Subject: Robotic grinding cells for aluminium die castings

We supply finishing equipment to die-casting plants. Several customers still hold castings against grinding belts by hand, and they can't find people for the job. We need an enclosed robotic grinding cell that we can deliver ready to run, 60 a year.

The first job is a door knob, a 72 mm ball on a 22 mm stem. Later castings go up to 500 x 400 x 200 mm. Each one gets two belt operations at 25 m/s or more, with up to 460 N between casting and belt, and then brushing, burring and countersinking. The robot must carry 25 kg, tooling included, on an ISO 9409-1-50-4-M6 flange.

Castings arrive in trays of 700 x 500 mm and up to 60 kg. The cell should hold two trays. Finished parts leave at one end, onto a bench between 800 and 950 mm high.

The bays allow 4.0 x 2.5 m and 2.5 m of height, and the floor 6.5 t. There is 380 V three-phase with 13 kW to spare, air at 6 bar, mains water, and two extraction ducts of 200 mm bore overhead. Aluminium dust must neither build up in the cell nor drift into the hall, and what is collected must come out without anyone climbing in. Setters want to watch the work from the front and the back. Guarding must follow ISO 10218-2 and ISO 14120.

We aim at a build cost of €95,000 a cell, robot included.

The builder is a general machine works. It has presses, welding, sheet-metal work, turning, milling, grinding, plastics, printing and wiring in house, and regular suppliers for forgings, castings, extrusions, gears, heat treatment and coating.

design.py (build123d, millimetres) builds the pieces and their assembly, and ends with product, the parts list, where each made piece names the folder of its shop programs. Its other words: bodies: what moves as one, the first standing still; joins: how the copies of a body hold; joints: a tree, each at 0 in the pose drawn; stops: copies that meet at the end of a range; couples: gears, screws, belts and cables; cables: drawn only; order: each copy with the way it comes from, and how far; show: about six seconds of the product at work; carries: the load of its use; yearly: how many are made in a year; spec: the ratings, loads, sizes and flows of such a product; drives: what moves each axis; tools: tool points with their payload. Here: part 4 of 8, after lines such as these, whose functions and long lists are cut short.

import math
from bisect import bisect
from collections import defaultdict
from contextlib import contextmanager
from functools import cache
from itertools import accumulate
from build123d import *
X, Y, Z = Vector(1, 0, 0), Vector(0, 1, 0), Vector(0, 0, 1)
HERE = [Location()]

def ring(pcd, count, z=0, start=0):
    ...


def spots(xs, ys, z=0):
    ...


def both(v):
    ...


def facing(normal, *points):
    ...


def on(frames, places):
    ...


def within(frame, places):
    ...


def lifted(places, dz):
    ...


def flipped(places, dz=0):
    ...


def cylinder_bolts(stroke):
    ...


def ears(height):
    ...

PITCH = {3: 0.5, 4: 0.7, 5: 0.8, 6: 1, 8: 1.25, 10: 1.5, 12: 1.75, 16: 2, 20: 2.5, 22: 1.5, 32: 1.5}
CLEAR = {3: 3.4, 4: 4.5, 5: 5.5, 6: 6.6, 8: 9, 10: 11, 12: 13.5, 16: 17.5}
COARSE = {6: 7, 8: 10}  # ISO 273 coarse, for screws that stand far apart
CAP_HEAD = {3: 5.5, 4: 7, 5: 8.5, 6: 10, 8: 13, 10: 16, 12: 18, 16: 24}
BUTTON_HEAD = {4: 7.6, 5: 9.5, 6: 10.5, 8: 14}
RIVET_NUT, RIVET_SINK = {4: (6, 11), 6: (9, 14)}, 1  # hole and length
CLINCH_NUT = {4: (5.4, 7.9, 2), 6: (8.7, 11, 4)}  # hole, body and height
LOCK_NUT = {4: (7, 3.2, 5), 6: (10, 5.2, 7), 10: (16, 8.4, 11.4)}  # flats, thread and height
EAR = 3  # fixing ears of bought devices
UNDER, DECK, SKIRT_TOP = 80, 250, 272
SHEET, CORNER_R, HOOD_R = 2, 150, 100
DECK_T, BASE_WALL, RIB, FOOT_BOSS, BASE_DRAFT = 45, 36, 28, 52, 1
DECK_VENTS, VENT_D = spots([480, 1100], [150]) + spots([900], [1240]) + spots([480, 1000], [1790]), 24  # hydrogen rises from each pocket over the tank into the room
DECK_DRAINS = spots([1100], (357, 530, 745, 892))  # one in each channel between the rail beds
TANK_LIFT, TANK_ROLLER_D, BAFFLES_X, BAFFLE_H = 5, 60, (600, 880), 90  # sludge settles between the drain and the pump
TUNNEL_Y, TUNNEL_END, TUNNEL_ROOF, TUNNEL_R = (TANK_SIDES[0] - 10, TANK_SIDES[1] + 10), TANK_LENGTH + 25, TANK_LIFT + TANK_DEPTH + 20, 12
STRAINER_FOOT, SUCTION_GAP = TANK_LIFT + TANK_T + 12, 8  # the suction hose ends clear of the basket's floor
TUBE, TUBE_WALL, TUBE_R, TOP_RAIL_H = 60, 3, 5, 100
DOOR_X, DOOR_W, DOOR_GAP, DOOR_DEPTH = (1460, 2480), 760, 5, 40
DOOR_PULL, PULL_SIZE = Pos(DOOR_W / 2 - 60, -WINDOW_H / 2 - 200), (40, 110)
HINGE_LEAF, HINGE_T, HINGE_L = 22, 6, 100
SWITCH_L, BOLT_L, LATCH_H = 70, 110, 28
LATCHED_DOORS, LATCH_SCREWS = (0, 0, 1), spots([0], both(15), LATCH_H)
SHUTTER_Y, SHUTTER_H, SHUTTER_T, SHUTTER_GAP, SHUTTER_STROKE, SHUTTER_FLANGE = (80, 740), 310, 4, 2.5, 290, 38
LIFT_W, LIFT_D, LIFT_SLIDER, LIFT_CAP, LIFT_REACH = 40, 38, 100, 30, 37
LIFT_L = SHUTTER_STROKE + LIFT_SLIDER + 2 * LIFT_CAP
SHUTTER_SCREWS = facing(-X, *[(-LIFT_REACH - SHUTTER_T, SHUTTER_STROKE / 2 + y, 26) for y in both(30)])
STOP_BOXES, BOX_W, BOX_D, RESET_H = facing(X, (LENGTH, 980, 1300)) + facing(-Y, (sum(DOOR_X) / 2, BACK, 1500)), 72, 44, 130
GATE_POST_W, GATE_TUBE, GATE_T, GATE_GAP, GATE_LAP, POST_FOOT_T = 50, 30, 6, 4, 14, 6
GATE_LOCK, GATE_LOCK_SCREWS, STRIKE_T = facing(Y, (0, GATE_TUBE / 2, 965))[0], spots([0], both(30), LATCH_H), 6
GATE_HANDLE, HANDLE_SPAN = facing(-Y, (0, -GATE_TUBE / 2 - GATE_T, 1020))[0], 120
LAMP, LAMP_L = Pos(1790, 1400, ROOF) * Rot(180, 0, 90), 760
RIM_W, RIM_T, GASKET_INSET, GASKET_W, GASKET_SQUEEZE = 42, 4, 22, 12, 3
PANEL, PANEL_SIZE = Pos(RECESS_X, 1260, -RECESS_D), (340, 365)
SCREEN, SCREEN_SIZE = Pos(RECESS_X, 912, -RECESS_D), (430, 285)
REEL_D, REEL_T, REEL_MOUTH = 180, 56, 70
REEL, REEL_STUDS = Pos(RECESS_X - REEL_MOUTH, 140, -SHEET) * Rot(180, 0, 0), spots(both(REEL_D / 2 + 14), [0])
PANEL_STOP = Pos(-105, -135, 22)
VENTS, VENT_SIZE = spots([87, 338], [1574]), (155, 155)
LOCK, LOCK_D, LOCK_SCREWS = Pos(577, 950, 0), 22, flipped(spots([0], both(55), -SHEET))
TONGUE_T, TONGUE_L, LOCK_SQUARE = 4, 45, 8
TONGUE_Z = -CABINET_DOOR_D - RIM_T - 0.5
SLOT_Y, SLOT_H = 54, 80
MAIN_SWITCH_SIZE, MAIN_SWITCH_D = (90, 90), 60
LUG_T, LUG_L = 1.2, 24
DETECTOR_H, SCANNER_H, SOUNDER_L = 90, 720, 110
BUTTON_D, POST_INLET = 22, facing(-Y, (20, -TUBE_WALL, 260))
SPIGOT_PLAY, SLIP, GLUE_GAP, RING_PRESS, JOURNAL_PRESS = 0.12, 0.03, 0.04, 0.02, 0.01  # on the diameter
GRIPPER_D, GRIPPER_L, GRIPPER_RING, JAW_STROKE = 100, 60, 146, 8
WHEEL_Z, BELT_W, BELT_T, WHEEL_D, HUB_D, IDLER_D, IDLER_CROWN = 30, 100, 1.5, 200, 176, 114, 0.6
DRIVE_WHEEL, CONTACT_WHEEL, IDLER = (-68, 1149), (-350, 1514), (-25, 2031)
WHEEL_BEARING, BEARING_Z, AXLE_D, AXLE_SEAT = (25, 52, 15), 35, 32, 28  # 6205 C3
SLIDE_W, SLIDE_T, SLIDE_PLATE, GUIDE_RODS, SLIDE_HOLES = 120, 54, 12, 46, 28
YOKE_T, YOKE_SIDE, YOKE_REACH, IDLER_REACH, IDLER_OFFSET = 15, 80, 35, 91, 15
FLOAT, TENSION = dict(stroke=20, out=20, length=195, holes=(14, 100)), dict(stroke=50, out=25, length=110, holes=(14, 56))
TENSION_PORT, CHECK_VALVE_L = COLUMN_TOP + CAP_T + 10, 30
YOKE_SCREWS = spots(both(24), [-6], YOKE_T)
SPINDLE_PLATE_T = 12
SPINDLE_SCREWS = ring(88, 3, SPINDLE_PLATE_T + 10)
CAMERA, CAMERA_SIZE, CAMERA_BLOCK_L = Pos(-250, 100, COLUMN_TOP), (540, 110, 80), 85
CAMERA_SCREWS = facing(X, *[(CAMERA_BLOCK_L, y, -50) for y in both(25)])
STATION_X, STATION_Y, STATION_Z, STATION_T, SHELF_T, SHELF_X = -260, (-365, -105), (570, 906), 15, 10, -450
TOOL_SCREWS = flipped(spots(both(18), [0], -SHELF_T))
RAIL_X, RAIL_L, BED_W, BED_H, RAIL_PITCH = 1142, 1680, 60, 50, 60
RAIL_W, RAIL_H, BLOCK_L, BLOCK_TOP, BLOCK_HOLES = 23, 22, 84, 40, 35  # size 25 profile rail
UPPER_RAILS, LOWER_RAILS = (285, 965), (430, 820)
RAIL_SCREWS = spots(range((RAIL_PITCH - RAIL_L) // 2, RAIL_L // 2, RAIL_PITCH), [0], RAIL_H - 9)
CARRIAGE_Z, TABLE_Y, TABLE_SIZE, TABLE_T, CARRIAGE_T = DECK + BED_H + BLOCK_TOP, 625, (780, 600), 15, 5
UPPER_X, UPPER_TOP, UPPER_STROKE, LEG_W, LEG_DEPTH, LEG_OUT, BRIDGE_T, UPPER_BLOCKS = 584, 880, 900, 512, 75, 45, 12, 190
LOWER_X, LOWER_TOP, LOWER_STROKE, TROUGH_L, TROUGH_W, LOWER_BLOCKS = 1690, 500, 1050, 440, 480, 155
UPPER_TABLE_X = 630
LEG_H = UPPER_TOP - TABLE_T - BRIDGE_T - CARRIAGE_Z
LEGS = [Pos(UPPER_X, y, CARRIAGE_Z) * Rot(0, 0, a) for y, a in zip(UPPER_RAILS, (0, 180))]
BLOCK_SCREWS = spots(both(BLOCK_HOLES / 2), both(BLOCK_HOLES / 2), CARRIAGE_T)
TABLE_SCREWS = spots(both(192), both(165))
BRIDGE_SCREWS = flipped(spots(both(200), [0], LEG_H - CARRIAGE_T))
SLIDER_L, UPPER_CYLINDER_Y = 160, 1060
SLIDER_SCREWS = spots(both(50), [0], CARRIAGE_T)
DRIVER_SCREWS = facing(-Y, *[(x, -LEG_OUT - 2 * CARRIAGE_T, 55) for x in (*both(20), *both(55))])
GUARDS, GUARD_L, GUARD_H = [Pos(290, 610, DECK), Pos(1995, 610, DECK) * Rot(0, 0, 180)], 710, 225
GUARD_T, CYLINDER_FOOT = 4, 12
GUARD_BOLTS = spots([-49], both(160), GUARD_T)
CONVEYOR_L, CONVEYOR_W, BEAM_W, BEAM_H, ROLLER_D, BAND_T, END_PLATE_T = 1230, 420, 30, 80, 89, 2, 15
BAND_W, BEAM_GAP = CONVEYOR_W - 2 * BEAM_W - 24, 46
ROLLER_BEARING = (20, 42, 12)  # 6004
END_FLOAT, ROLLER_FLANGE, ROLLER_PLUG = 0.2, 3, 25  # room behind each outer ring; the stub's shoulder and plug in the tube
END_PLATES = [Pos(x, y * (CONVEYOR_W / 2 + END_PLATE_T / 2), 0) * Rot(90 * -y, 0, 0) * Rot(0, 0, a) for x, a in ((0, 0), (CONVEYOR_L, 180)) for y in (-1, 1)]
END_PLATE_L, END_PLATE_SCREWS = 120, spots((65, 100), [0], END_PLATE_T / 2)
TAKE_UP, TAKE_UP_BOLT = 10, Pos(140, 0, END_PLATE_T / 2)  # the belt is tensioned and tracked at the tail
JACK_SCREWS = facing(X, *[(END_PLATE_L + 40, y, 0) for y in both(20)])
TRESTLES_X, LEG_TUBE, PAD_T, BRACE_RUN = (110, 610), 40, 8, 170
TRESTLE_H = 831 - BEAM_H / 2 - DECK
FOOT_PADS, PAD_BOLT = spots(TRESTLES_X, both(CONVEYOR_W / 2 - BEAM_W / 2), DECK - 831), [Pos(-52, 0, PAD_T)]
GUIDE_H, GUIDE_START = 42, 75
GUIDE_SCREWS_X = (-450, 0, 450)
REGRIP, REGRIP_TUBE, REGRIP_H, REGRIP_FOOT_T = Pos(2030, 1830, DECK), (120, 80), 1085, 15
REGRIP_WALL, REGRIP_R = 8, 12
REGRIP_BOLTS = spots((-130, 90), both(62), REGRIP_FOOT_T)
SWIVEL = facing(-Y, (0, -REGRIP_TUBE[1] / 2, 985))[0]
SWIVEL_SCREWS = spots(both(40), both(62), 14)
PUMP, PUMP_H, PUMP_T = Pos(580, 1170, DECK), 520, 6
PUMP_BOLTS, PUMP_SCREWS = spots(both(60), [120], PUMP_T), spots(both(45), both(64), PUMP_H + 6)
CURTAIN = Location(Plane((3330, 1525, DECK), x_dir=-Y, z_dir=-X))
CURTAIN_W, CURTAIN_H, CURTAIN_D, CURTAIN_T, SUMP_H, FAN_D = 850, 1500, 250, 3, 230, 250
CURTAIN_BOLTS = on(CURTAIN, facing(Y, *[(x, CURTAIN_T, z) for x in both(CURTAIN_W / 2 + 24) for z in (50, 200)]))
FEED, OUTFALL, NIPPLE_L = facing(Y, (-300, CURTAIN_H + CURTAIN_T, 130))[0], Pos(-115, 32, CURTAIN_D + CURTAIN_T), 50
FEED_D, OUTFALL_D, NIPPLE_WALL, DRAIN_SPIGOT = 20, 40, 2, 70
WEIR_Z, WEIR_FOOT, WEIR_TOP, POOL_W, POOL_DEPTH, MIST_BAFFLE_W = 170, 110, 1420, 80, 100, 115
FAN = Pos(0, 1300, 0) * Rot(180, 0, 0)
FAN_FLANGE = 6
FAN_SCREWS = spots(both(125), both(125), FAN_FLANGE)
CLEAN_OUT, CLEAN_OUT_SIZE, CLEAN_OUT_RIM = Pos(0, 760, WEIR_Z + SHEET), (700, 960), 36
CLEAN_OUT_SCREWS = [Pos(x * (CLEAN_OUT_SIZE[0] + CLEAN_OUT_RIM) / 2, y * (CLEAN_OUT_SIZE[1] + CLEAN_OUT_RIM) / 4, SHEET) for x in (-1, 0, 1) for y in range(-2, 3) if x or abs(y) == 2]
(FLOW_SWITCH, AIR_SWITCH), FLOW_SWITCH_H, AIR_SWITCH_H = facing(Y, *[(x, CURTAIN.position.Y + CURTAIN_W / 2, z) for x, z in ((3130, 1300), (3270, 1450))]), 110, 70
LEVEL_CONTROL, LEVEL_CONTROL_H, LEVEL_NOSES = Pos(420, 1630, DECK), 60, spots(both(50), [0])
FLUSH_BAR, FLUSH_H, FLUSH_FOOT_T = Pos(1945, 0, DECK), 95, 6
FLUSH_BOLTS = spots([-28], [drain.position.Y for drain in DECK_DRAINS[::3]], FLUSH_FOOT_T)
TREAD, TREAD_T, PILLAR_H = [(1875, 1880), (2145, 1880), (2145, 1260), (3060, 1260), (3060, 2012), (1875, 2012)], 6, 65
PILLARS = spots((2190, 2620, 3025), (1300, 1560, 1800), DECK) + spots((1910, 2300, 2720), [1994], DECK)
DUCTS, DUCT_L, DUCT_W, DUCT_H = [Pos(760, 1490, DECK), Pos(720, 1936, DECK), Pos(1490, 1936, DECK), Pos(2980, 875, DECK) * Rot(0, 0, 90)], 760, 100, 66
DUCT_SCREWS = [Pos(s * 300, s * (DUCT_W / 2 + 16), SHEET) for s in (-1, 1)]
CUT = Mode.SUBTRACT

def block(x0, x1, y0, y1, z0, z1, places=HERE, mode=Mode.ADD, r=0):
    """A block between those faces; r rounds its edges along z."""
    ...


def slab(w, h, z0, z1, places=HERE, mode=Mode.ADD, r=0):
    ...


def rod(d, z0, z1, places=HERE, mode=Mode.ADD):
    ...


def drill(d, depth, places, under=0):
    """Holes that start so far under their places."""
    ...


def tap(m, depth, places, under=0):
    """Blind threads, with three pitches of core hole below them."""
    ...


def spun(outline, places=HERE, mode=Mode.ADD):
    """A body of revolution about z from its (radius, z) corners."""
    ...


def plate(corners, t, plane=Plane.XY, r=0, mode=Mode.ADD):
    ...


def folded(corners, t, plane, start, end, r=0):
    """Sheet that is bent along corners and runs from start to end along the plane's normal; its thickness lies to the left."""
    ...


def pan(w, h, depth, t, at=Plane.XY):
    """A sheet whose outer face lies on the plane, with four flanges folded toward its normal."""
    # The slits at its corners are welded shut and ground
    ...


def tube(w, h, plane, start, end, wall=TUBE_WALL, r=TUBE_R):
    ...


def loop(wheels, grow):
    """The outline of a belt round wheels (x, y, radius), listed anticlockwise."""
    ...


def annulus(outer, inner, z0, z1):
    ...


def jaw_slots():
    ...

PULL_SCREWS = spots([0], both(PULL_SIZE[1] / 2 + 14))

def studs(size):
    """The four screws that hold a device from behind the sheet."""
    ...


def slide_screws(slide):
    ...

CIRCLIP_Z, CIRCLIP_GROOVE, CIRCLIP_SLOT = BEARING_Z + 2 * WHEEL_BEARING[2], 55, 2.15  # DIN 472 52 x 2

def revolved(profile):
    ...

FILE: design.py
def make_station_gusset():
    x, y, z = STATION_X, STATION_Y[1] - 12, STATION_Z[1]
    with BuildPart() as gusset:
        plate([(x, z), (x - 90, z), (x - 90, z - 20), (x - 20, z - 150), (x, z - 150)], SHELF_T, Plane.XZ.offset(-y - SHELF_T))
    return gusset.part


# ================================================================ tables


def make_rail_bed():  # the four are ground to one height
    with BuildPart() as bed:
        slab(RAIL_L, BED_W, -BED_H, 0)
        drill(CLEAR[6], BED_H, RAIL_SCREWS, RAIL_H - 9)
    return bed.part


def block_places(spread, ys):
    return spots(both(spread), ys)


def make_carriage_leg():
    with BuildPart() as leg:
        pan(LEG_W, LEG_H, LEG_DEPTH + CARRIAGE_T, CARRIAGE_T, Plane((0, -LEG_OUT - CARRIAGE_T, LEG_H / 2), x_dir=X, z_dir=Y))
        drill(CLEAR[6], CARRIAGE_T, on(block_places(UPPER_BLOCKS, [0]), BLOCK_SCREWS))
        drill(CLEAR[8], CARRIAGE_T, BRIDGE_SCREWS)
        drill(5, CARRIAGE_T, DRIVER_SCREWS, CARRIAGE_T)
    return leg.part


UPPER_TABLE, LOWER_TABLE = Pos(UPPER_TABLE_X, TABLE_Y, UPPER_TOP), Pos(LOWER_X, TABLE_Y, LOWER_TOP)
BRIDGE = Pos(UPPER_X, TABLE_Y, CARRIAGE_Z + LEG_H)


def make_bridge():
    with BuildPart() as bridge:
        slab(LEG_W, UPPER_RAILS[1] - UPPER_RAILS[0] + 2 * (LEG_OUT + CARRIAGE_T), 0, BRIDGE_T, r=4)
        drill(8, BRIDGE_T, within(BRIDGE, on(LEGS, BRIDGE_SCREWS)), CARRIAGE_T)
        drill(10, BRIDGE_T, within(BRIDGE, on(UPPER_TABLE, TABLE_SCREWS)), TABLE_T)
    return bridge.part


SUNK_HEAD = 22.4  # ISO 10642 M10


def make_table_top():
    with BuildPart() as top:
        slab(*TABLE_SIZE, -TABLE_T, 0, r=6)
        with Locations(*TABLE_SCREWS):
            CounterSinkHole(CLEAR[10] / 2, SUNK_HEAD / 2, TABLE_T, 90)
    return top.part


TROUGH = Pos(LOWER_X, TABLE_Y, CARRIAGE_Z)
LOWER_BLOCK_PLACES = block_places(LOWER_BLOCKS, [y - TABLE_Y for y in LOWER_RAILS])


def make_trough():
    half, high = TROUGH_W / 2, LOWER_TOP - TABLE_T - CARRIAGE_Z
    with BuildPart() as trough:
        folded([(100 - half, high), (-half, high), (-half, 0), (half, 0), (half, high), (half - 100, high)], CARRIAGE_T, Plane.YZ, -TROUGH_L / 2, TROUGH_L / 2)
        drill(CLEAR[6], CARRIAGE_T, on(LOWER_BLOCK_PLACES, BLOCK_SCREWS))
        drill(13, CARRIAGE_T, lifted(on(LOWER_BLOCK_PLACES, BLOCK_SCREWS), high - CARRIAGE_T))
        drill(CLEAR[8], CARRIAGE_T, SLIDER_SCREWS)
        drill(CLEAR[10], CARRIAGE_T, lifted(TABLE_SCREWS, high))
    return trough.part


UPPER_SLIDER = Pos(UPPER_X, UPPER_CYLINDER_Y, CARRIAGE_Z)


def make_table_driver():
    wall = UPPER_RAILS[1] + LEG_OUT + CARRIAGE_T - UPPER_CYLINDER_Y
    with BuildPart() as driver:
        folded([(wall, 75), (wall, 0), (22, 0)], CARRIAGE_T, Plane.YZ, -70, 70)
        drill(CLEAR[8], CARRIAGE_T, SLIDER_SCREWS)
        drill(CLEAR[5], CARRIAGE_T, within(UPPER_SLIDER, on(LEGS[1], DRIVER_SCREWS)))
    return driver.part


def make_end_guard():
    with BuildPart() as guard:
        folded([(-66, 0), (-25, 0), (-25, GUARD_H - 60), (25, GUARD_H - 10)], GUARD_T, Plane.XZ, -GUARD_L / 2, GUARD_L / 2)
        drill(CLEAR[8], GUARD_T, GUARD_BOLTS)
    return guard.part


# ================================================================ conveyor

BEAM_Y = CONVEYOR_W / 2 - BEAM_W / 2
PAD_SCREWS = flipped(spots(both(50), [0], -PAD_T))
TOP_PADS = [Pos(x, y, -BEAM_H / 2) for x in TRESTLES_X for y in both(BEAM_Y)]
BED_T = 3
BED_SCREWS = [facing(Y * s, (x, s * CONVEYOR_W / 2, 0))[0] for x in (300, CONVEYOR_L - 300) for s in (-1, 1)]
GUIDE_SCREWS = spots(GUIDE_SCREWS_X, [0], SHEET)
GUIDES = [Pos(CONVEYOR_L / 2, -s * BEAM_Y, BEAM_H / 2) * Rot(0, 0, 90 - 90 * s) for s in (1, -1)]


def beam_section():
    """A 30 x 80 extrusion with two slots in each side."""
    w, h, corners = BEAM_W / 2, BEAM_H / 2, []
    for s in (1, -1):
        corners += [(s * w, -s * h)]
        for z in (-20, 20):
            corners += [(s * y, s * (z + dz)) for y, dz in ((w, -4), (w - 2, -4), (w - 2, -8), (w - 5, -8), (w - 9, -4), (w - 9, 4), (w - 5, 8), (w - 2, 8), (w - 2, 4), (w, 4))]
        corners += [(s * w, s * h)]
    return corners


def make_conveyor_beam():
    frame = Pos(0, BEAM_Y, 0)
    with BuildPart() as beam:
        plate(beam_section(), CONVEYOR_L - 2 * BEAM_GAP, Plane.YZ.offset(BEAM_GAP))
        drill(8, BEAM_W, within(frame, on(END_PLATES, END_PLATE_SCREWS) + on(END_PLATES[:2], [TAKE_UP_BOLT])), END_PLATE_T)
        drill(CLEAR[6], BEAM_W, within(frame, BED_SCREWS))
        tap(5, 9, within(frame, on(GUIDES, GUIDE_SCREWS)), SHEET)
        tap(6, 12, within(frame, on(TOP_PADS, PAD_SCREWS)), PAD_T)
    return beam.part


BEARING_LIP, END_SLOTS = 37, on(Pos(TAKE_UP / 2 - 2, 0, 0), END_PLATE_SCREWS)


def end_plate_blank():
    with BuildPart() as blank:
        block(0, END_PLATE_L, -BEAM_H / 2, BEAM_H / 2, -END_PLATE_T / 2, END_PLATE_T / 2)
        rod(BEAM_H, -END_PLATE_T / 2, END_PLATE_T / 2)
        rod(BEARING_LIP, -END_PLATE_T / 2, END_PLATE_T / 2, mode=CUT)
    return blank.part


def make_end_plate():
    with BuildPart() as piece:
        add(end_plate_blank())
        rod(ROLLER_BEARING[1] + SLIP, -END_PLATE_T / 2, ROLLER_BEARING[2] + END_FLOAT - END_PLATE_T / 2, mode=CUT)
        drill(9, END_PLATE_T, ring(62, 4, END_PLATE_T / 2, 45))
        slab(CLEAR[8] + TAKE_UP, CLEAR[8], -END_PLATE_T, 0, END_SLOTS, CUT, r=4)
    return piece.part


def make_jack_block():
    with BuildPart() as piece:
        slab(24, 64, -END_PLATE_T, 0, [TAKE_UP_BOLT], r=3)
        drill(CLEAR[8], END_PLATE_T, [TAKE_UP_BOLT])
        drill(6, 40, JACK_SCREWS)
    return piece.part


ROLLER_WALL, ROLLER_L, DRIVE_STUB_L, CROSS_PIN_Z = 3, CONVEYOR_W - 2 * BEAM_W - 6, 84, 76
ROLLER_CROWN, ROLLER_TAPER = 0.4, 85  # the ends fall away, and so keep the belt in the middle


def roller_profile():
    r, end = ROLLER_D / 2, ROLLER_L / 2 - ROLLER_FLANGE
    half = [(r, end - ROLLER_TAPER), (r - ROLLER_CROWN, end), (r - ROLLER_WALL, end)]
    return half + [(radius, -z) for radius, z in half[::-1]]


def make_roller_tube():
    return revolved(roller_profile())


def stub_profile(length):
    """A roller's end; z = 0 is the shoulder that the bearing stands on."""
    plug, face, width = ROLLER_D / 2 - ROLLER_WALL - 0.1, (ROLLER_L - CONVEYOR_W) / 2, ROLLER_BEARING[2]
    r = (ROLLER_BEARING[0] + JOURNAL_PRESS) / 2
    end = (ROLLER_BEARING[0] - SLIP) / 2 if length > width else r
    seat, low = face - ROLLER_FLANGE, face - ROLLER_FLANGE - ROLLER_PLUG
    return [(0, low), (plug - 1, low), (plug, low + 1), (plug, seat), (ROLLER_D / 2, seat), (ROLLER_D / 2, face), (r + 3, face),
            (r + 3, 0), (r, 0), *[(r, width), (end, width + 1)] * (length > width), (end, length - 0.5), (end - 0.5, length), (0, length)]


def make_roller_stub():
    return revolved(stub_profile(ROLLER_BEARING[2]))


CROSS_PIN = facing(X, (15, 0, CROSS_PIN_Z))[0]


def make_drive_stub():
    with BuildPart() as stub:
        spun(stub_profile(DRIVE_STUB_L))
        drill(5, 30, [CROSS_PIN])
    return stub.part


def make_conveyor_bed():
    half, top = CONVEYOR_W / 2 - BEAM_W, ROLLER_D / 2
    with BuildPart() as bed:
        folded([(half, -14), (half, top), (-half, top), (-half, -14)], BED_T, Plane.YZ, 60, CONVEYOR_L - 60)
        drill(CLINCH_NUT[6][0], BED_T, BED_SCREWS, BEAM_W)
    return bed.part


def make_guide():
    length = CONVEYOR_L / 2 - GUIDE_START
    with BuildPart() as guide:
        folded([(-BEAM_W / 2, GUIDE_H), (-BEAM_W / 2, 0), (BEAM_W / 2, 0)], SHEET, Plane.YZ, -length, length)
        drill(CLEAR[5], SHEET, GUIDE_SCREWS)
    return guide.part


LEG_L, LEG_WALL, LEG_R = TRESTLE_H - 2 * PAD_T, 2, 4
RUNG, RUNG_L = 30, 2 * BEAM_Y - LEG_TUBE


def make_trestle_leg():
    with BuildPart() as leg:
        tube(LEG_TUBE, LEG_TUBE, Plane.XY, -PAD_T - LEG_L, -PAD_T, LEG_WALL, LEG_R)
    return leg.part


def make_trestle_rung():
    with BuildPart() as rung:
        tube(RUNG, RUNG, Plane.XZ, -RUNG_L / 2, RUNG_L / 2, LEG_WALL, LEG_R)
    return rung.part


def top_pad(reach):
    with BuildPart() as pad:
        block(-70, reach, -LEG_TUBE / 2, LEG_TUBE / 2, -PAD_T, 0, r=3)
        drill(CLEAR[6], PAD_T, PAD_SCREWS)
    return pad.part


def make_top_pad():
    return top_pad(70)


def make_brace_pad():
    return top_pad(LEG_TUBE / 2 + BRACE_RUN + 30)


BRACE, BRACE_AT = 20, Pos(LEG_TUBE / 2 + BRACE_RUN / 2, 0, -PAD_T - BRACE_RUN / 2) * Rot(0, 45, 0)
BRACE_L = BRACE_RUN * math.sqrt(2)


def make_brace():
    with BuildPart() as brace:
        tube(BRACE, BRACE, Plane.XY, -BRACE_L, BRACE_L, LEG_WALL, LEG_R)
        for s in (-1, 1):
            split(bisect_by=Plane((0, 0, s * BRACE_L / 2), z_dir=(-1, 0, s)), keep=Keep.BOTTOM)
    return brace.part


def make_leg_gusset():
    with BuildPart() as gusset:
        plate([(LEG_TUBE / 2, -PAD_T), (LEG_TUBE / 2 + 22, -PAD_T), (LEG_TUBE / 2 + 22, -PAD_T - 6), (LEG_TUBE / 2 + 4, -PAD_T - 50), (LEG_TUBE / 2, -PAD_T - 50)], PAD_T, Plane.XZ.offset(-PAD_T / 2))
    return gusset.part


def make_foot_pad():
    with BuildPart() as pad:
        block(-75, LEG_TUBE / 2 + 4, -LEG_TUBE / 2 - 4, LEG_TUBE / 2 + 4, 0, PAD_T, r=4)
        drill(CLEAR[10], PAD_T, PAD_BOLT)
    return pad.part


# ================================================================ regrip post, pump stand, water curtain and ducts


def make_regrip_foot():
    with BuildPart() as foot:
        block(-150, 110, -80, 80, 0, REGRIP_FOOT_T, r=8)
        drill(CLEAR[12], REGRIP_FOOT_T, REGRIP_BOLTS)
    return foot.part


def make_regrip_post():
    with BuildPart() as post:
        tube(*REGRIP_TUBE, Plane.XY, REGRIP_FOOT_T, REGRIP_H, REGRIP_WALL, REGRIP_R)
        drill(8, REGRIP_WALL, on(SWIVEL, SWIVEL_SCREWS), 14)
        drill(9, REGRIP_WALL, facing(-X, *[(-REGRIP_TUBE[0] / 2, 0, z) for z in (790, 820, 850)]))
    return post.part


def make_regrip_gusset():
    side = -REGRIP_TUBE[0] / 2
    with BuildPart() as gusset:
        plate([(side, REGRIP_FOOT_T), (side, REGRIP_H - 60), (side - 10, REGRIP_H - 60), (side - 85, REGRIP_FOOT_T)], REGRIP_WALL, Plane.XZ.offset(REGRIP_R - REGRIP_TUBE[1] / 2))
    return gusset.part


def make_regrip_cap():
    with BuildPart() as cap:
        slab(*REGRIP_TUBE, REGRIP_H, REGRIP_H + 4, r=REGRIP_R)
    return cap.part


def make_pump_stand():
    with BuildPart() as stand:
        folded([(-80, PUMP_H - PUMP_T), (88, PUMP_H - PUMP_T), (88, 0), (145, 0)], PUMP_T, Plane.YZ, -85, 85)
        drill(CLEAR[8], PUMP_T, PUMP_BOLTS)
        drill(6, PUMP_T, PUMP_SCREWS, 6)
    return stand.part


CURTAIN_IN = CURTAIN_W / 2 - CURTAIN_T
CURTAIN_DEVICES = on(FLOW_SWITCH, ears(FLOW_SWITCH_H)) + on(AIR_SWITCH, ears(AIR_SWITCH_H))


def make_curtain():
    half = CURTAIN_W / 2
    with BuildPart() as curtain:
        folded([(-half, CURTAIN_D), (-half, 0), (half, 0), (half, CURTAIN_D)], CURTAIN_T, Plane.XZ, -CURTAIN_H, -CURTAIN_T)
        rod(FAN_D, 0, CURTAIN_T, [Pos(FAN.position)], CUT)
        drill(CLINCH_NUT[6][0], CURTAIN_T, on(FAN, FAN_SCREWS), FAN_FLANGE)
        drill(CLINCH_NUT[4][0], CURTAIN_T, within(CURTAIN, CURTAIN_DEVICES), EAR)
        drill(7, CURTAIN_T, within(CURTAIN, [AIR_SWITCH]))
    return curtain.part


def make_curtain_floor():  # its bolts stand outside the sump
    with BuildPart() as floor:
        block(-CURTAIN_W / 2 - 42, CURTAIN_W / 2 + 42, 0, CURTAIN_T, 0, CURTAIN_D + CURTAIN_T)
        drill(CLEAR[8], CURTAIN_T, within(CURTAIN, CURTAIN_BOLTS))
    return floor.part


def make_curtain_top():
    with BuildPart() as top:
        block(-CURTAIN_W / 2, CURTAIN_W / 2, CURTAIN_H, CURTAIN_H + CURTAIN_T, 0, CURTAIN_D)
        drill(FEED_D - 2 * NIPPLE_WALL + 1, CURTAIN_T, [FEED])
    return top.part


def make_sump_wall():
    with BuildPart() as wall:
        block(-CURTAIN_W / 2, CURTAIN_W / 2, CURTAIN_T, SUMP_H, CURTAIN_D, CURTAIN_D + CURTAIN_T)
        drill(OUTFALL_D - 2 * NIPPLE_WALL, CURTAIN_T, [OUTFALL])
    return wall.part


def make_feed_nipple():
    return annulus(FEED_D, FEED_D - 2 * NIPPLE_WALL, 0, NIPPLE_L)


def make_outfall_nipple():
    return annulus(OUTFALL_D, OUTFALL_D - 2 * NIPPLE_WALL, 0, NIPPLE_L)


def make_weir():  # water spills over its whole top edge and runs down the face toward the grinder; the air is drawn through the fall at its foot
    with BuildPart() as weir:
        block(*both(CURTAIN_IN), WEIR_FOOT, WEIR_TOP, WEIR_Z, WEIR_Z + SHEET)
        slab(*CLEAN_OUT_SIZE, -SHEET, 0, [CLEAN_OUT], CUT, r=20)
        drill(CLINCH_NUT[6][0], SHEET, on(CLEAN_OUT, CLEAN_OUT_SCREWS), SHEET)
    return weir.part


def make_weir_cover():
    with BuildPart() as cover:
        slab(*[size + 2 * CLEAN_OUT_RIM for size in CLEAN_OUT_SIZE], 0, SHEET, r=20)
        drill(CLEAR[6], SHEET, CLEAN_OUT_SCREWS)
    return cover.part


def make_weir_pool():  # stills the feed behind the weir, and walls it off from the fan
    floor, back = WEIR_TOP - POOL_DEPTH, WEIR_Z - POOL_W
    with BuildPart() as pool:
        folded([(floor, WEIR_Z), (floor, back), (CURTAIN_H, back)], SHEET, Plane.YZ, *both(CURTAIN_IN))
    return pool.part


def make_mist_baffle():  # four of them turn the rising air to and fro, and the drops run back
    with BuildPart() as baffle:
        block(*both(CURTAIN_IN), 0, MIST_BAFFLE_W, *both(SHEET / 2), r=6)
    return baffle.part


def make_duct():
    w, lip = DUCT_W / 2, DUCT_W / 2 + 28
    with BuildPart() as duct:
        folded([(-lip, 0), (-w, 0), (-w, DUCT_H), (w, DUCT_H), (w, 0), (lip, 0)], SHEET, Plane.YZ, -DUCT_L / 2, DUCT_L / 2)
        drill(CLEAR[6], SHEET, DUCT_SCREWS)
    return duct.part


def make_tread_plate():
    with BuildPart() as tread:
        plate(TREAD, TREAD_T, Plane.XY.offset(DECK + PILLAR_H), 12)
        rod(CLEAR[8], PILLAR_H, PILLAR_H + TREAD_T, PILLARS, CUT)
    return tread.part


# ================================================================ bought parts of the cell


def hexagon(flats, z0, z1, places=HERE, mode=Mode.ADD):
    with BuildSketch(*[Plane(p).offset(z0) for p in places]) as six:
        RegularPolygon(flats / 2, 6, major_radius=False)
    extrude(six.sketch, z1 - z0, mode=mode)


def fastener(kind, m, length):
    """A screw whose head bears on z = 0."""
    r, tip = m / 2, [(0, -length), (m / 2 - 0.1 * m, -length), (m / 2, 0.1 * m - length)]
    if kind == "ISO4017":
        with BuildPart() as bolt:
            spun(tip + [(r, 0), (0, 0)])
            hexagon(LOCK_NUT[m][0], 0, round(0.65 * m))
        return bolt.part
    heads = {
        "ISO4762": lambda d: [(r, 0), (d / 2, 0), (d / 2, 0.9 * m), (d / 2 - 0.1 * m, m), (0, m)],
        "ISO7380": lambda d: [(r, 0), (d / 2, 0), (d / 2, 0.1 * m), (0.42 * m, 0.55 * m), (0, 0.55 * m)],
        "ISO10642": lambda d: [(r, r - d / 2), (d / 2, 0), (0, 0)],
        "TAPPING": lambda d: [(r, 0), (d / 2, 0), (d / 2, 0.45 * m), (0.6 * m, 0.8 * m), (0, 0.8 * m)],
        "Flange": lambda d: [(r, 0), (d / 2, 0), (d / 2, 3), (0.75 * m, 4), (0.75 * m, m), (0, m)],
    }
    head = heads[kind]({"ISO4762": CAP_HEAD, "ISO7380": BUTTON_HEAD, "ISO10642": {10: SUNK_HEAD}, "TAPPING": {4.2: 8}, "Flange": {12: 34}}[kind][m])
    top = head[-1][1]
    with BuildPart() as screw:
        spun(tip + head)
        hexagon((0.8 if top == m else 0.6) * m, top - 0.4 * m, top, mode=CUT)
    return screw.part


def rivet_nut(m):
    hole, length = RIVET_NUT[m]
    r, neck = hole / 2, 1.1 * m - length
    return revolved([(m / 2, -length), (r, -length), (r, -RIVET_SINK), (r + RIVET_SINK, 0), (0.6 * m, 0), (0.6 * m, neck), (m / 2, neck)])


def clinch_nut(m):
    hole, d, height = CLINCH_NUT[m]
    return revolved([(m / 2, -0.9), (hole / 2, -0.9), (hole / 2, 0), (d / 2, 0), (d / 2, height), (m / 2, height)])


def lock_nut(m):
    flats, body_height, height = LOCK_NUT[m]
    with BuildPart() as nut:
        hexagon(flats, 0, body_height)
        rod(0.94 * flats, body_height, height)
        rod(m, 0, height, mode=CUT)
    return nut.part


def make_levelling_foot():  # its wheel is clear of the floor while the pad is screwed down
    with BuildPart() as foot:
        spun([(0, 0), (22, 0), (22, 12), (10, 20), (10, UNDER + 38), (0, UNDER + 38)])
        hexagon(30, 24, 40)
        slab(110, 100, UNDER - 14, UNDER - 8, r=6)
        hexagon(30, UNDER - 8, UNDER)
        rod(13, UNDER - 20, UNDER - 14, spots(both(42), both(37)))
        block(20, 55, -19, 19, 24, UNDER - 14, r=4)
        rod(50, -14, 14, facing(Y, (50, 0, 30)))
    return foot.part


def make_tank_roller():
    with BuildPart() as roller:
        block(-30, 30, -14, 24, 0, 4, r=4)
        rod(16, 4, 6)
        rod(TANK_ROLLER_D, 6, 26)
    return roller.part


def make_strainer():  # hangs in the deck round the suction hose, and is lifted out with it before the tank is drawn; its mesh is left plain
    foot = STRAINER_FOOT - DECK
    return revolved([(0, foot), (28, foot), (28, 0), (40, 0), (40, 3), (27, 3), (27, foot + 1), (0, foot + 1)])


def dowel(d, length):
    return revolved([(0, 0), (0.4 * d, 0), (d / 2, 0.1 * d), (d / 2, length - 0.1 * d), (0.4 * d, length), (0, length)])


def hinge_leaf(side, width=HINGE_LEAF):
    """One leaf with its knuckles; the first carries the pin."""
    knuckles = [(-50, -30), (-10, 10), (30, 50)] if side < 0 else [(-30, -10.05), (10.05, 29.95)]
    pin = facing(-Y, (0, 0, HINGE_T))
    with BuildPart() as leaf:
        block(*sorted((0, side * width)), -HINGE_L / 2, HINGE_L / 2, 0, HINGE_T)
        slab(2 * HINGE_T + 0.4, HINGE_L, 0, HINGE_T, mode=CUT)
        for y0, y1 in knuckles:
            rod(2 * HINGE_T - 0.4, -y1, -y0, pin)
            block(*sorted((0, side * width)), y0, y1, 0.2, HINGE_T)
        rod(6 if side < 0 else 6.06, -HINGE_L / 2, HINGE_L / 2, pin, Mode.ADD if side < 0 else CUT)
    return leaf.part


def latch(length):
    """A body on the post's inner face, with a nose that the shut door meets."""
    with BuildPart() as body_:
        block(-19, 19, -length, 26, 0, LATCH_H, r=3)
        block(-14, 14, -TUBE / 2 - 22, -TUBE / 2 - 2, DOOR_DEPTH - TUBE, 0)
        drill(CLEAR[6], LATCH_H, LATCH_SCREWS)
    return body_.part


def make_loading_lock():  # on the post's inner face, reaching over the door's strike plate
    reach = GATE_POST_W / 2 + GATE_GAP + 32
    with BuildPart() as lock:
        block(-20, reach, -45, 45, 0, LATCH_H, r=4)
        block(20, reach, -45, 45, 0, STRIKE_T, mode=CUT)
        drill(CLEAR[6], LATCH_H, GATE_LOCK_SCREWS)
    return lock.part


def make_bow_handle():
    feet = spots([0], both(HANDLE_SPAN / 2))
    with BuildPart() as handle:
        rod(16, 0, 34, feet)
        slab(16, HANDLE_SPAN + 20, 30, 42, r=7)
        rod(6, 0, 14, feet, CUT)
    return handle.part


def make_hatch_knob():
    with BuildPart() as knob:
        rod(16, 0, 12)
        rod(32, 12, 26)
        fillet(knob.edges().sort_by(Axis.Z)[-1], 5)
        rod(6, 0, 12, mode=CUT)
    return knob.part


def make_door_pull():
    w, h = PULL_SIZE
    with BuildPart() as pull:
        slab(w + 16, h + 44, -SHEET - 10, -SHEET, r=8)
        slab(w + 6, h + 6, -SHEET - 22, -SHEET, r=10)
        slab(w, h, -SHEET - 19, 0, mode=CUT, r=10)
        drill(5, SHEET + 10, PULL_SCREWS)
    return pull.part


def device(w, h, depth, r=4):
    """A housing on z = 0 with a fixing ear above and below."""
    slab(w, h, 0, depth, r=r)
    slab(min(w, 24), h + 30, 0, EAR, r=3)
    drill(CLEAR[4], EAR, ears(h))


def switchgear(w, h, depth):
    with BuildPart() as unit:
        device(w, h, depth)
        for s in (-1, 1):  # the steps that its terminals stand on
            slab(w, 28, depth - 24, depth, [Pos(0, s * h / 2)], CUT)
    return unit.part


def make_lamp():
    with BuildPart() as lamp:
        device(64, LAMP_L, 30)
        rod(56, 20 - LAMP_L / 2, LAMP_L / 2 - 20, facing(Y, (0, 0, 30)))
    return lamp.part


def make_detector():
    with BuildPart() as detector:
        device(104, DETECTOR_H, 50, 24)
        rod(96, 50, 78)
        fillet(detector.edges().sort_by(Axis.Z)[-1], 10)
        rod(36, -12, 64, facing(-Y, (26, -DETECTOR_H / 2, 30)))
        rod(36, -12, 36, facing(Y, (26, DETECTOR_H / 2, 30)))
        rod(20, -12, 70, facing(Y, (-34, DETECTOR_H / 2, 36)))
    return detector.part


def make_scanner():  # bars a start while anyone is in the loading corner
    with BuildPart() as scanner:
        device(42, SCANNER_H, 32)
    return scanner.part


def make_sounder():
    with BuildPart() as sounder:
        device(60, SOUNDER_L, 38, 8)
        rod(22, 0, 66, facing(X, (0, SOUNDER_L / 2 - 12, 24)))
    return sounder.part


def make_hatch_switch():
    with BuildPart() as switch:
        device(110, SWITCH_L, 40)
    return switch.part


def housing(w, h, depth):
    with BuildPart() as unit:
        device(w, h, depth)
    return unit.part


def make_reset_box():  # a key switch over a lit reset button
    with BuildPart() as box:
        device(BOX_W, RESET_H, BOX_D)
        rod(28, BOX_D, BOX_D + 8, spots([0], both(30)))
        slab(4, 20, BOX_D + 8, BOX_D + 16, [Pos(0, 30)])
    return box.part


def make_shutter_cylinder():
    with BuildPart() as cylinder:
        device(LIFT_W, LIFT_L, LIFT_D)
        block(-LIFT_W / 2, -8, *both(LIFT_L / 2 - LIFT_CAP), 20, 32, mode=CUT)
    return cylinder.part


def make_shutter_slider():
    top = [Pos(0, SHUTTER_STROKE / 2)]
    with BuildPart() as slider:
        block(-LIFT_REACH, -LIFT_W / 2 - 0.05, *both(LIFT_SLIDER / 2), 14, LIFT_D, top)
        block(-LIFT_REACH, -8.05, *both(LIFT_SLIDER / 2), 20.05, 31.95, top)
        drill(5, 14, SHUTTER_SCREWS, SHUTTER_T)
    return slider.part


def make_pendant_reel():
    with BuildPart() as reel:
        rod(REEL_D, 0, REEL_T)
        block(REEL_MOUTH - 15, REEL_MOUTH + 15, -REEL_D / 2, 0, 4, 32, r=4)
        slab(REEL_D + 52, 30, 0, EAR, r=6)
        rod(CLEAR[8], 0, EAR, REEL_STUDS, CUT)
    return reel.part


def make_level_control():  # its sensor looks, and its valve spouts, through the deck, clear of the tank's rim
    with BuildPart() as unit:
        device(150, LEVEL_CONTROL_H, 70)
        rod(VENT_D - 4, -DECK_T - 10, 0, LEVEL_NOSES)
    return unit.part

def make_flush_bar():
    jets = [drain.position.Y for drain in DECK_DRAINS]
    with BuildPart() as bar:
        rod(22, jets[0] - 20, jets[-1] + 20, facing(Y, (0, 0, FLUSH_H)))
        rod(14, 0, 28, [Pos(0, y, FLUSH_H) * Rot(0, -105, 0) for y in jets])
        for y in jets[::3]:
            block(-6, 6, y - 12, y + 12, 0, FLUSH_H - 8)
            block(-42, 14, y - 16, y + 16, 0, FLUSH_FOOT_T, r=5)
        drill(CLEAR[8], FLUSH_FOOT_T, FLUSH_BOLTS)
    return bar.part


def make_pillar():
    with BuildPart() as pillar:
        hexagon(17, 0, PILLAR_H)
        rod(8, -14, 0)
        rod(8, PILLAR_H - 16, PILLAR_H, mode=CUT)
    return pillar.part


def front_device(size, depth, r):
    slab(*size, 0, depth, r=r)
    drill(4, 10, studs(size), SHEET)


PANEL_GLASS, SCREEN_GLASS, PENDANT_GLASS, KEYPAD = (-125, 125, -70, 140), (-195, 195, -115, 125), (-55, 55, -10, 85), (-55, 55, -160, -20)
PANEL_T, SCREEN_T, PENDANT_T = 22, 14, 62


PANE_ROOM = 1.5


def inlay(area, top, room=0):
    left, right, low, high = area
    with BuildPart() as piece:
        block(left + room, right - room, low + room, high - room, top - 3, top, r=3)
    return piece.part


def make_touch_panel():
    with BuildPart() as panel:
        front_device(PANEL_SIZE, PANEL_T, 24)
        add(inlay(PANEL_GLASS, PANEL_T), mode=CUT)
        drill(BUTTON_D, PANEL_T, [PANEL_STOP])
        rod(26, PANEL_T, PANEL_T + 10, spots((0, 60), [PANEL_STOP.position.Y]))
        slab(7, 24, PANEL_T + 10, PANEL_T + 24, spots((0, 60), [PANEL_STOP.position.Y]), r=2)
    return panel.part


def make_screen():
    with BuildPart() as screen:
        front_device(SCREEN_SIZE, SCREEN_T, 6)
        add(inlay(SCREEN_GLASS, SCREEN_T), mode=CUT)
    return screen.part


def make_pendant():
    with BuildPart() as pendant:
        plate([(-72, -178), (72, -178), (80, 40), (98, 120), (80, 172), (-80, 172), (-98, 120), (-80, 40)], PENDANT_T - 8, Plane.XY.offset(8), 22)
        fillet(pendant.faces().sort_by(Axis.Z)[-1].edges(), 8)
        block(-50, 50, 150, 180, 38, PENDANT_T, mode=CUT)
        block(-40, 40, 130, 152, 0, PENDANT_T, mode=CUT, r=5)
        block(-40, 40, 152, 172, 0, 10, mode=CUT)
        for area in (PENDANT_GLASS, KEYPAD):
            add(inlay(area, PENDANT_T), mode=CUT)
    return pendant.part


def make_keypad():
    x0, x1, y0, y1 = KEYPAD
    with BuildPart() as keypad:
        add(inlay(KEYPAD, PENDANT_T))
        slab(15, 12, PENDANT_T, PENDANT_T + 1.5, spots(range(x0 + 15, x1, 20), range(y0 + 14, y1, 19)))
    return keypad.part


def filter_grille(behind):
    with BuildPart() as grille:
        front_device(VENT_SIZE, 16, 6)
        rod(VENT_SIZE[0] - 37, -behind, 0)
        slab(VENT_SIZE[0] - 20, 7, 11.5, 16, spots([0], range(-60, 61, 15)), CUT)
    return grille.part


def make_main_switch():
    with BuildPart() as switch:
        front_device(MAIN_SWITCH_SIZE, 12, 6)
        rod(MAIN_SWITCH_D, -70, 0)
    return switch.part


def make_main_switch_handle():
    with BuildPart() as handle:
        rod(50, 12, 18)
        slab(14, 64, 18, 30, r=4)
    return handle.part


def make_lock():
    with BuildPart() as lock:
        slab(34, 150, 0, 16, r=8)
        rod(LOCK_D, -22, 0)
        rod(12.06, -22, 16, mode=CUT)
        block(-2, 11, -2, 11, 5.95, 10.05, mode=CUT)  # a quarter turn
        drill(4, 10, LOCK_SCREWS, SHEET)
    return lock.part


def make_lock_handle():
    end = TONGUE_Z - TONGUE_T + 0.5
    with BuildPart() as handle:
        slab(20, 120, 16.05, 22, r=6)
        rod(12, TONGUE_Z, 17)
        block(0, 10, -2, 2, 6, 10)
        slab(LOCK_SQUARE, LOCK_SQUARE, end, TONGUE_Z)
        drill(6, 12, flipped([Pos(0, 0, end)]))
    return handle.part


def make_lock_tongue():
    with BuildPart() as tongue:
        block(-10, TONGUE_L, -10, 10, TONGUE_Z - TONGUE_T, TONGUE_Z, r=6)
        top = tongue.faces().sort_by(Axis.Z)[-1]
        chamfer(top.edges(), 5, GASKET_SQUEEZE, reference=top)  # a ramp that draws the door onto its gasket
        slab(LOCK_SQUARE + 0.1, LOCK_SQUARE + 0.1, TONGUE_Z - TONGUE_T, TONGUE_Z, mode=CUT)
    return tongue.part


def slot_grommet(middle, w):
    """A split seal that grips each cable; its rim lies on z = 0, and its barb catches behind the wall."""
    with BuildPart() as grommet:
        for grow, z0, z1 in ((3, 0, 1.5), (-0.05, -SHEET, 0), (0.6, -SHEET - 2, -SHEET)):
            slab(w + 2 * grow, SLOT_H + 2 * grow, z0, z1, r=12 + grow)
        for x, y, d in leaving:
            if abs(x - middle) < w / 2:
                rod(d, -SHEET - 2, 1.5, [Pos(x - middle, y - SLOT_Y)], CUT)
    return grommet.part


def make_lug():
    with BuildPart() as lug:
        rod(12, 0, LUG_T)
        block(0, 12, -3, 3, 0, LUG_T)
        rod(6.4, 10, LUG_L, facing(X, (0, 0, 3.2)))
        rod(6.4, 0, LUG_T, mode=CUT)
    return lug.part


def button_body(bezel, high):
    with BuildPart() as body_:
        rod(bezel, 0, high)
        rod(BUTTON_D, -16, 0)
        rod(BUTTON_D - 4, -40, -16)  # the contact block
    return body_.part


def button_head(d, z0, z1):
    with BuildPart() as head:
        rod(d, z1 - 12 if z1 - z0 > 12 else z0, z1)
        fillet(head.edges().sort_by(Axis.Z)[-1], 3)
        rod(BUTTON_D, z0, z1 - 4)
    return head.part


def ring_nut(m, wall):
    with BuildPart() as nut:
        hexagon(m + 6, -wall - 6, -wall)
        rod(m, -20, 0, mode=CUT)
    return nut.part


def door_buffer(height):
    return revolved([(0, 0), (7, 0), (6, height), (0, height)])


def cable_bush(hole, wall, bore=10):
    """Its rim lies on z = 0, and its barb catches behind the wall."""
    r = hole / 2 - 0.05
    return revolved([(bore / 2, 1.5), (r + 2, 1.5), (r + 2, 0), (r, 0), (r, -wall), (r + 0.6, -wall), (r - 0.3, -wall - 3), (bore / 2, -wall - 3)])


def make_gland():
    with BuildPart() as gland:
        spun([(12, -11), (16, -11), (16, 0), (18, 0), (18, 22), (15, 30), (12, 30)])
        hexagon(36, 0, 7)
        rod(24, 0, 7, mode=CUT)
    return gland.part


def make_air_nozzle():
    with BuildPart() as fitting:
        rod(10, -7, 0)
        hexagon(15, 0, 8)
        rod(14, 8, 34)
        rod(6, -7, 34, mode=CUT)
    return fitting.part


def slide_body(slide):
    top = -SLIDE_PLATE - slide["out"]
    with BuildPart() as cylinder:
        slab(SLIDE_W, SLIDE_T, top - slide["length"], top, r=3)
        rod(20.06, top - slide["length"], top, spots(both(GUIDE_RODS), [0]), CUT)
        drill(16.06, slide["length"] - 6, [Pos(0, 0, top)])
        drill(CLEAR[6], SLIDE_T, slide_screws(slide))
    return cylinder.part


def slide_rods(slide):
    with BuildPart() as rods:
        slab(SLIDE_W, SLIDE_T - 4, -SLIDE_PLATE, 0, r=3)
        rod(20, -SLIDE_PLATE - slide["length"], -SLIDE_PLATE, spots(both(GUIDE_RODS), [0]))
        rod(16, -SLIDE_PLATE - slide["length"] + 6.5, -SLIDE_PLATE)
        drill(8, SLIDE_PLATE, YOKE_SCREWS, YOKE_T)
    return rods.part


def make_check_valve():  # in the tensioner's port; the supply's pressure holds it open
    with BuildPart() as valve:
        hexagon(14, 0, 8)
        rod(13, 8, CHECK_VALVE_L)
    return valve.part


def make_abrasive_belt():
    wheels = [(*DRIVE_WHEEL, WHEEL_D / 2), (*IDLER, IDLER_D / 2), (*CONTACT_WHEEL, WHEEL_D / 2)]
    with BuildPart() as belt:
        extrude(loop(wheels, BELT_T), BELT_W, dir=Z)
        extrude(loop(wheels, 0), BELT_W, dir=Z, mode=CUT)
    return belt.part


def make_conveyor_belt():
    rollers = [(0, 0, ROLLER_D / 2), (CONVEYOR_L, 0, ROLLER_D / 2)]
    with BuildPart() as belt:
        extrude(loop(rollers, BAND_T), BAND_W / 2, both=True)
        extrude(loop(rollers, 0), BAND_W / 2, both=True, mode=CUT)
    return belt.part


SPINDLE_NOSE = 150


def make_spindle_body():
    t = SPINDLE_PLATE_T
    with BuildPart() as spindle:
        spun([(0, t), (52, t), (52, t + 10), (37, t + 10), (37, 90), (26, 112), (18, 112), (18, SPINDLE_NOSE), (8.03, SPINDLE_NOSE), (8.03, 72), (11, 72), (11, 60), (0, 60)])
        drill(CLEAR[6], 10, SPINDLE_SCREWS)
    return spindle.part


def spindle_shaft(tool):
    nose = SPINDLE_NOSE
    return revolved([(0, 60.05), (10.9, 60.05), (10.9, 71.95), (8, 71.95), (8, nose + 1), (12, nose + 1), (12, nose + 22), *[(r, nose + z) for r, z in tool]])


BRUSH = [(4, 22), (4, 60), (17, 60), (17, 120), (0, 120)]
COUNTERSINK = [(4, 22), (4, 28), (14, 28), (14, 32), (2, 44), (0, 44)]
BURR = [(4, 22), (4, 85), (6, 85), (6, 115), (2, 135), (0, 135)]


def make_camera():
    length, w, h = CAMERA_SIZE
    with BuildPart() as camera:
        slab(w, h, -length, 0, facing(X, (0, 0, -10 - h / 2)), r=8)
        drill(36, 4, flipped(spots((-length + 50, -length / 2, -50), [0], -10 - h)))
        block(-length + 150, -length + 370, -40, 40, -10, -2, r=6)
        drill(8, 16, CAMERA_SCREWS, CAMERA_BLOCK_L)
    return camera.part


def valve_block(w, h, depth):
    with BuildPart() as valves:
        device(w, h, depth)
    return valves.part


def make_sander():
    with BuildPart() as sander:
        spun([(0, 0), (45, 0), (45, 46), (30, 46), (30, 96), (8.03, 96), (8.03, 72), (11, 72), (11, 60), (0, 60)])
        drill(6, 14, TOOL_SCREWS, SHELF_T)
    return sander.part


def make_sander_pad():
    return revolved([(0, 60.05), (10.9, 60.05), (10.9, 71.95), (8, 71.95), (8, 98), (36, 98), (62, 146), (62, 154), (0, 154)])


def make_filer():
    with BuildPart() as filer:
        slab(84, 84, 0, 14, r=6)
        rod(110, 14, 120)
        fillet(filer.edges().sort_by(Axis.Z)[-1], 12)
        block(-140, -30, -22, 22, 30, 74, r=6)
        block(-215, -140, -7, 7, 50, 54)
        drill(6, 14, TOOL_SCREWS, SHELF_T)
    return filer.part


def rail_section(grow):
    w, waist = RAIL_W / 2 + grow, 8.3 + grow
    half = [(w, 0), (w, 7), (waist, 10.2), (waist, 13), (w, 16.2), (w, RAIL_H + grow)]
    return half + [(-y, z) for y, z in half[::-1]]


def make_profile_rail():
    with BuildPart() as rail:
        plate(rail_section(0), RAIL_L, Plane.YZ.offset(-RAIL_L / 2))
        drill(7, RAIL_H, RAIL_SCREWS)
        rod(11, 0, 9, RAIL_SCREWS, CUT)
    return rail.part


def make_rail_block():
    with BuildPart() as carriage:
        slab(BLOCK_L, 48, 5.5, BLOCK_TOP, r=2)
        plate(rail_section(0.03), BLOCK_L, Plane.YZ.offset(-BLOCK_L / 2), mode=CUT)
        drill(6, 9, lifted(BLOCK_SCREWS, BLOCK_TOP), CARRIAGE_T)
    return carriage.part


def cylinder_section(grow):
    half = [(30 + grow, 0), (30 + grow, 40), (24 + grow, 46), (30 + grow, 52), (30 + grow, 60 + grow)]
    return half + [(-y, z) for y, z in half[::-1]]


def rodless_cylinder(stroke):
    half = (stroke + SLIDER_L) / 2
    with BuildPart() as barrel:
        plate(cylinder_section(0), 2 * half, Plane.YZ.offset(-half))
        rod(40, -half, half, facing(X, (0, 0, 28)), CUT)
        for turn in (Rot(0, 0, 0), Rot(0, 0, 180)):
            block(half, half + 30, -32, 32, 0, 76, [turn], r=3)
            block(half, half + 60, -32, 32, 0, CYLINDER_FOOT, [turn], r=3)
        drill(COARSE[8], CYLINDER_FOOT, cylinder_bolts(stroke))
    return barrel.part


def make_cylinder_slider():
    with BuildPart() as slider:
        slab(SLIDER_L, 76, 40 + DECK - CARRIAGE_Z, 0, r=3)
        plate(cylinder_section(0.03), SLIDER_L, Plane((-SLIDER_L / 2, 0, DECK - CARRIAGE_Z), x_dir=Y, z_dir=X), mode=CUT)
        drill(8, 16, SLIDER_SCREWS, CARRIAGE_T)
    return slider.part


GEARMOTOR_FLANGE = 6
GEARMOTOR_SCREWS = lifted(END_PLATE_SCREWS, GEARMOTOR_FLANGE)


def make_gearmotor():
    z = END_PLATE_T / 2
    with BuildPart() as motor:
        block(-40, 120, -30, 30, z, z + GEARMOTOR_FLANGE, r=4)
        block(-40, 42, -68, 38, z + GEARMOTOR_FLANGE, z + 56, r=10)
        rod(58, 42, 190, facing(X, (0, -38, z + 40)))
        rod(30.06, 0, 100, mode=CUT)
        rod(56, z + 19.95, z + 40.05, mode=CUT)
        drill(CLEAR[8], GEARMOTOR_FLANGE, GEARMOTOR_SCREWS)
    return motor.part


def make_gearmotor_sleeve():
    z = END_PLATE_T / 2
    with BuildPart() as sleeve:
        rod(30, z + 2, DRIVE_STUB_L - z)
        rod(55, z + 20, z + 40)
        rod(ROLLER_BEARING[0], 0, 100, mode=CUT)
        drill(5, 30, [Pos(0, 0, -z) * CROSS_PIN])
    return sleeve.part


SWIVEL_FACE = 130


def make_swivel_case():
    with BuildPart() as case:
        slab(104, 148, 0, 14, r=6)
        slab(104, 104, 14, 74, r=8)
        spun([(0, 40), (30, 40), (30, 52), (25.03, 52), (25.03, 74), (0, 74)], mode=CUT)
        drill(CLEAR[8], 14, SWIVEL_SCREWS)
    return case.part


def make_swivel_rotor():
    with BuildPart() as rotor:
        spun([(0, 40.05), (29.9, 40.05), (29.9, 51.95), (25, 51.95), (25, 76), (0, 76)], [Pos(0, 0, -SWIVEL_FACE)])
        slab(52, GRIPPER_D + 8, 76 - SWIVEL_FACE, 0, r=5)
        jaw_slots()
    return rotor.part


PUMP_AXIS = facing(X, (0, 0, PUMP_H + 66))


def make_pump_motor():
    with BuildPart() as motor:
        slab(120, 150, PUMP_H, PUMP_H + 6, r=6)
        slab(70, 50, PUMP_H + 6, PUMP_H + 30)
        rod(108, -90, 90, PUMP_AXIS)
        drill(CLEAR[6], 6, PUMP_SCREWS)
    return motor.part


def pump_end(z0, z1, port):
    with BuildPart() as end:
        rod(118, z0, z1, PUMP_AXIS)
        fillet(end.edges().filter_by(GeomType.CIRCLE), 6)
        if port:
            rod(26, z0 - 24, z0, PUMP_AXIS)
            rod(26, 0, 80, facing(Y, ((z0 + z1) / 2, 0, PUMP_H + 66)))
    return end.part


def make_drain_elbow():
    spigot, spout = facing(X, (0, 0, OUTFALL.position.Y)), TUNNEL_ROOF + 10 - DECK
    with BuildPart() as elbow:
        rod(90, 0, 4)
        rod(OUTFALL_D + 8, spout, 60)
        rod(OUTFALL_D, 0, DRAIN_SPIGOT, spigot)
        rod(OUTFALL_D, spout, 56, mode=CUT)
        rod(OUTFALL_D - 2 * NIPPLE_WALL, 0, DRAIN_SPIGOT, spigot, CUT)
    return elbow.part


def make_extract_fan():
    with BuildPart() as fan:
        slab(280, 280, 0, FAN_FLANGE, r=12)
        rod(FAN_D + 8, 0, 66)
        rod(FAN_D, 0, 66, mode=CUT)
        rod(100, 4, 62)
        for k in range(5):
            block(45, FAN_D / 2 + 1, -30, 30, -1, 1, [Pos(0, 0, 33) * Rot(0, 0, 72 * k) * Rot(35, 0, 0)])
        drill(CLEAR[6], FAN_FLANGE, FAN_SCREWS)
    return fan.part


def make_circlip():
    with BuildPart() as clip:
        add(annulus(CIRCLIP_GROOVE - 0.04, WHEEL_BEARING[1] - 7, 0, 2))
        block(-4, 4, -CIRCLIP_GROOVE, 0, 0, 2, mode=CUT)
    return clip.part


# ================================================================ what the pieces are

IRON, STEEL, SHEET_STEEL, STAINLESS, GEAR_STEEL = "cast iron", "mild steel S235", "steel DC01", "stainless steel 304", "case-hardening steel 16MnCr5"
ALUMINIUM, SHEET_ALUMINIUM, CAST_ALUMINIUM = "aluminium 6061-T6", "aluminium 5052-H32", "aluminium A356"
YELLOW, OLIVE, WHITE, GREY, DARK, BLACK, TEAL = (f"#{c} paint" for c in ("dcd820", "bcb834", "e6e6ec", "b4b4b8", "232b2b", "1a1c1c", "1e6c78"))
BRUSHED, RED = "#8c8680 stainless steel", "#d02030 plastic"

SERVO_3000 = "servo motor 400 V 3 kW, 12 N m, 36 peak, to 5000 rpm, 130 flange, 24 V brake of 20 N m, absolute encoder"
SERVO_1500 = "servo motor 400 V 1.5 kW, 4.8 N m, 14 peak, to 6000 rpm, 100 flange, 24 V brake of 9 N m, absolute encoder"
SERVO_400 = "servo motor 400 V 400 W, 1.3 N m, 3.8 peak, to 6000 rpm, 60 flange, 24 V brake of 2 N m, absolute encoder"
FRAMELESS = "frameless motor 70 x 18, 400 V 400 W, 1.25 N m, 4 peak, to 6000 rpm"
REDUCER_1 = "hollow cycloidal reducer 36:1, 980 N m, with centre tube and main bearings for 2450 N m, 4900 peak"
REDUCER_2 = "cycloidal reducer 141:1, 1600 N m, with main bearings"
REDUCER_3 = "cycloidal reducer 125:1, 495 N m, with main bearings"
REDUCER_4 = "hollow cycloidal reducer 27:1, 98 N m, with main bearings and centre tube"
REDUCER_5 = "hollow hypoid reducer 60:1, 70 N m, with cross roller bearing"
REDUCER_6 = "hollow strain wave reducer 50:1, 39 N m, with cross roller bearing"
RING_BRAKE, RING_ENCODER = "spring-applied ring brake 24 V 8 W, 1 N m", "absolute multi-turn ring encoder 5 V, 19 bit, counting its turns without a battery"
CHANGER = "tool changer for 25 kg, locked by hand, with a 5/2 valve in its signal module, ISO 9409-1-50-4-M6"
AIR_GRIPPER, SWIVEL_GRIPPER = "parallel gripper with air cylinder, 8 a jaw, 1800 N at 6 bar, held by a spring if the air fails", "rotary air actuator 180 degrees, 6 N m, with parallel gripper, 8 a jaw, 1800 N at 6 bar, held by a spring if the air fails"
FLOAT_CYLINDER, TENSION_CYLINDER = (f"guided air cylinder 40 x {slide['stroke']} on ball bushes, 750 N at 6 bar{more}" for slide, more in ((FLOAT, ", long guide for 120 N m, with position sensor"), (TENSION, ", with pilot-operated check valve and belt-break switch")))
UPPER_AIR, LOWER_AIR = (f"rodless air cylinder 40 x {stroke}, 750 N at 6 bar, with a spring-applied brake of 1200 N fed through its end cap, floating mount, throttles, shock absorbers and end sensors" for stroke in (UPPER_STROKE, LOWER_STROKE))
AIR_SPINDLE, CHAMFER_SPINDLE = (f"air motor 340 W, 6 bar, in a compliant spindle with its {tool}" for tool in ("burr or brush", "countersink"))
AIR_SANDER = "air motor 200 W, 6 bar, with a 125 sanding pad"
GUIDE_RAIL = f"profile rail and carriages 25, {RAIL_L} long, 26 kN"
WORM_MOTOR = "worm gear motor 400 V 90 W, 42 rpm, 12 N m, hollow shaft 20"
WATER_PUMP = "self-priming water pump 400 V 370 W, 60 l/min"
HINGE = "weld-on butt hinge 100 x 44 x 6, 120 kg a pair"
GUARD_LOCK = "magnetic guard lock 24 V 8 W, 500 N, two safe outputs, with an escape button that breaks its coil"
SHUTTER_AIR = f"rodless air cylinder 16 x {SHUTTER_STROKE}, 50 N at 2.5 bar, on a ball guide for 40 N m, with a spring-applied clamp of 500 N, throttles, end sensors and a two-channel safety switch at its lower end"
TOUCH_PANEL, MONITOR, TEACH_PENDANT = "touch display 24 V 20 W, 12 inch, with a selector switch and a two-channel mode key", "display 24 V 25 W, 18 inch", "teach pendant 24 V 10 W with emergency stop and three-position enabling switch"
ISOLATOR, QUARTER_TURN = "main switch 400 V 63 A, three poles, padlockable", "quarter-turn handle with lock and detent"
STOP_BUTTON, PUSH_BUTTON = "mushroom stop button, 42 head, 2 NC, 24 V, for a 22 hole or in its IP65 housing", "flush push button 22 mm, green, 1 NO, 24 V"


def xyz(v):
    return [round(c, 4) + 0 for c in v]


def point(at, *p):
    return xyz((at * Pos(*p)).position if p else at.position)


def turned(at, way):
    return xyz((at * Pos(way)).position - at.position)


def made(material, finish, folder=None):
    return {"folder": folder, "material": material, "finish": finish}


def bought(name, finish, material, grams, *threads):
    return {"bought": name, "finish": finish, "material": material, "grams": grams} | ({"threads": list(threads)} if threads else {})


def thread(m, z0, z1, male=False):
    return {"male": male, "d": m, "pitch": PITCH[m], "from": [0, 0, z0], "to": [0, 0, z1]}


# Every ball bearing is of the sealed 2RS kind; the list names only its size
pieces = {
    "Base": made(IRON, DARK),
    "Skirt": made(SHEET_STEEL, DARK),
    "Fascia": made(SHEET_STEEL, DARK),
    "Tank": made(STAINLESS, BRUSHED),
    "Tank front": made(STAINLESS, BRUSHED),
    "Tank end": made(STAINLESS, BRUSHED),
    "Tank baffle": made(STAINLESS, BRUSHED),
    "Tank handle": made(STAINLESS, BRUSHED),
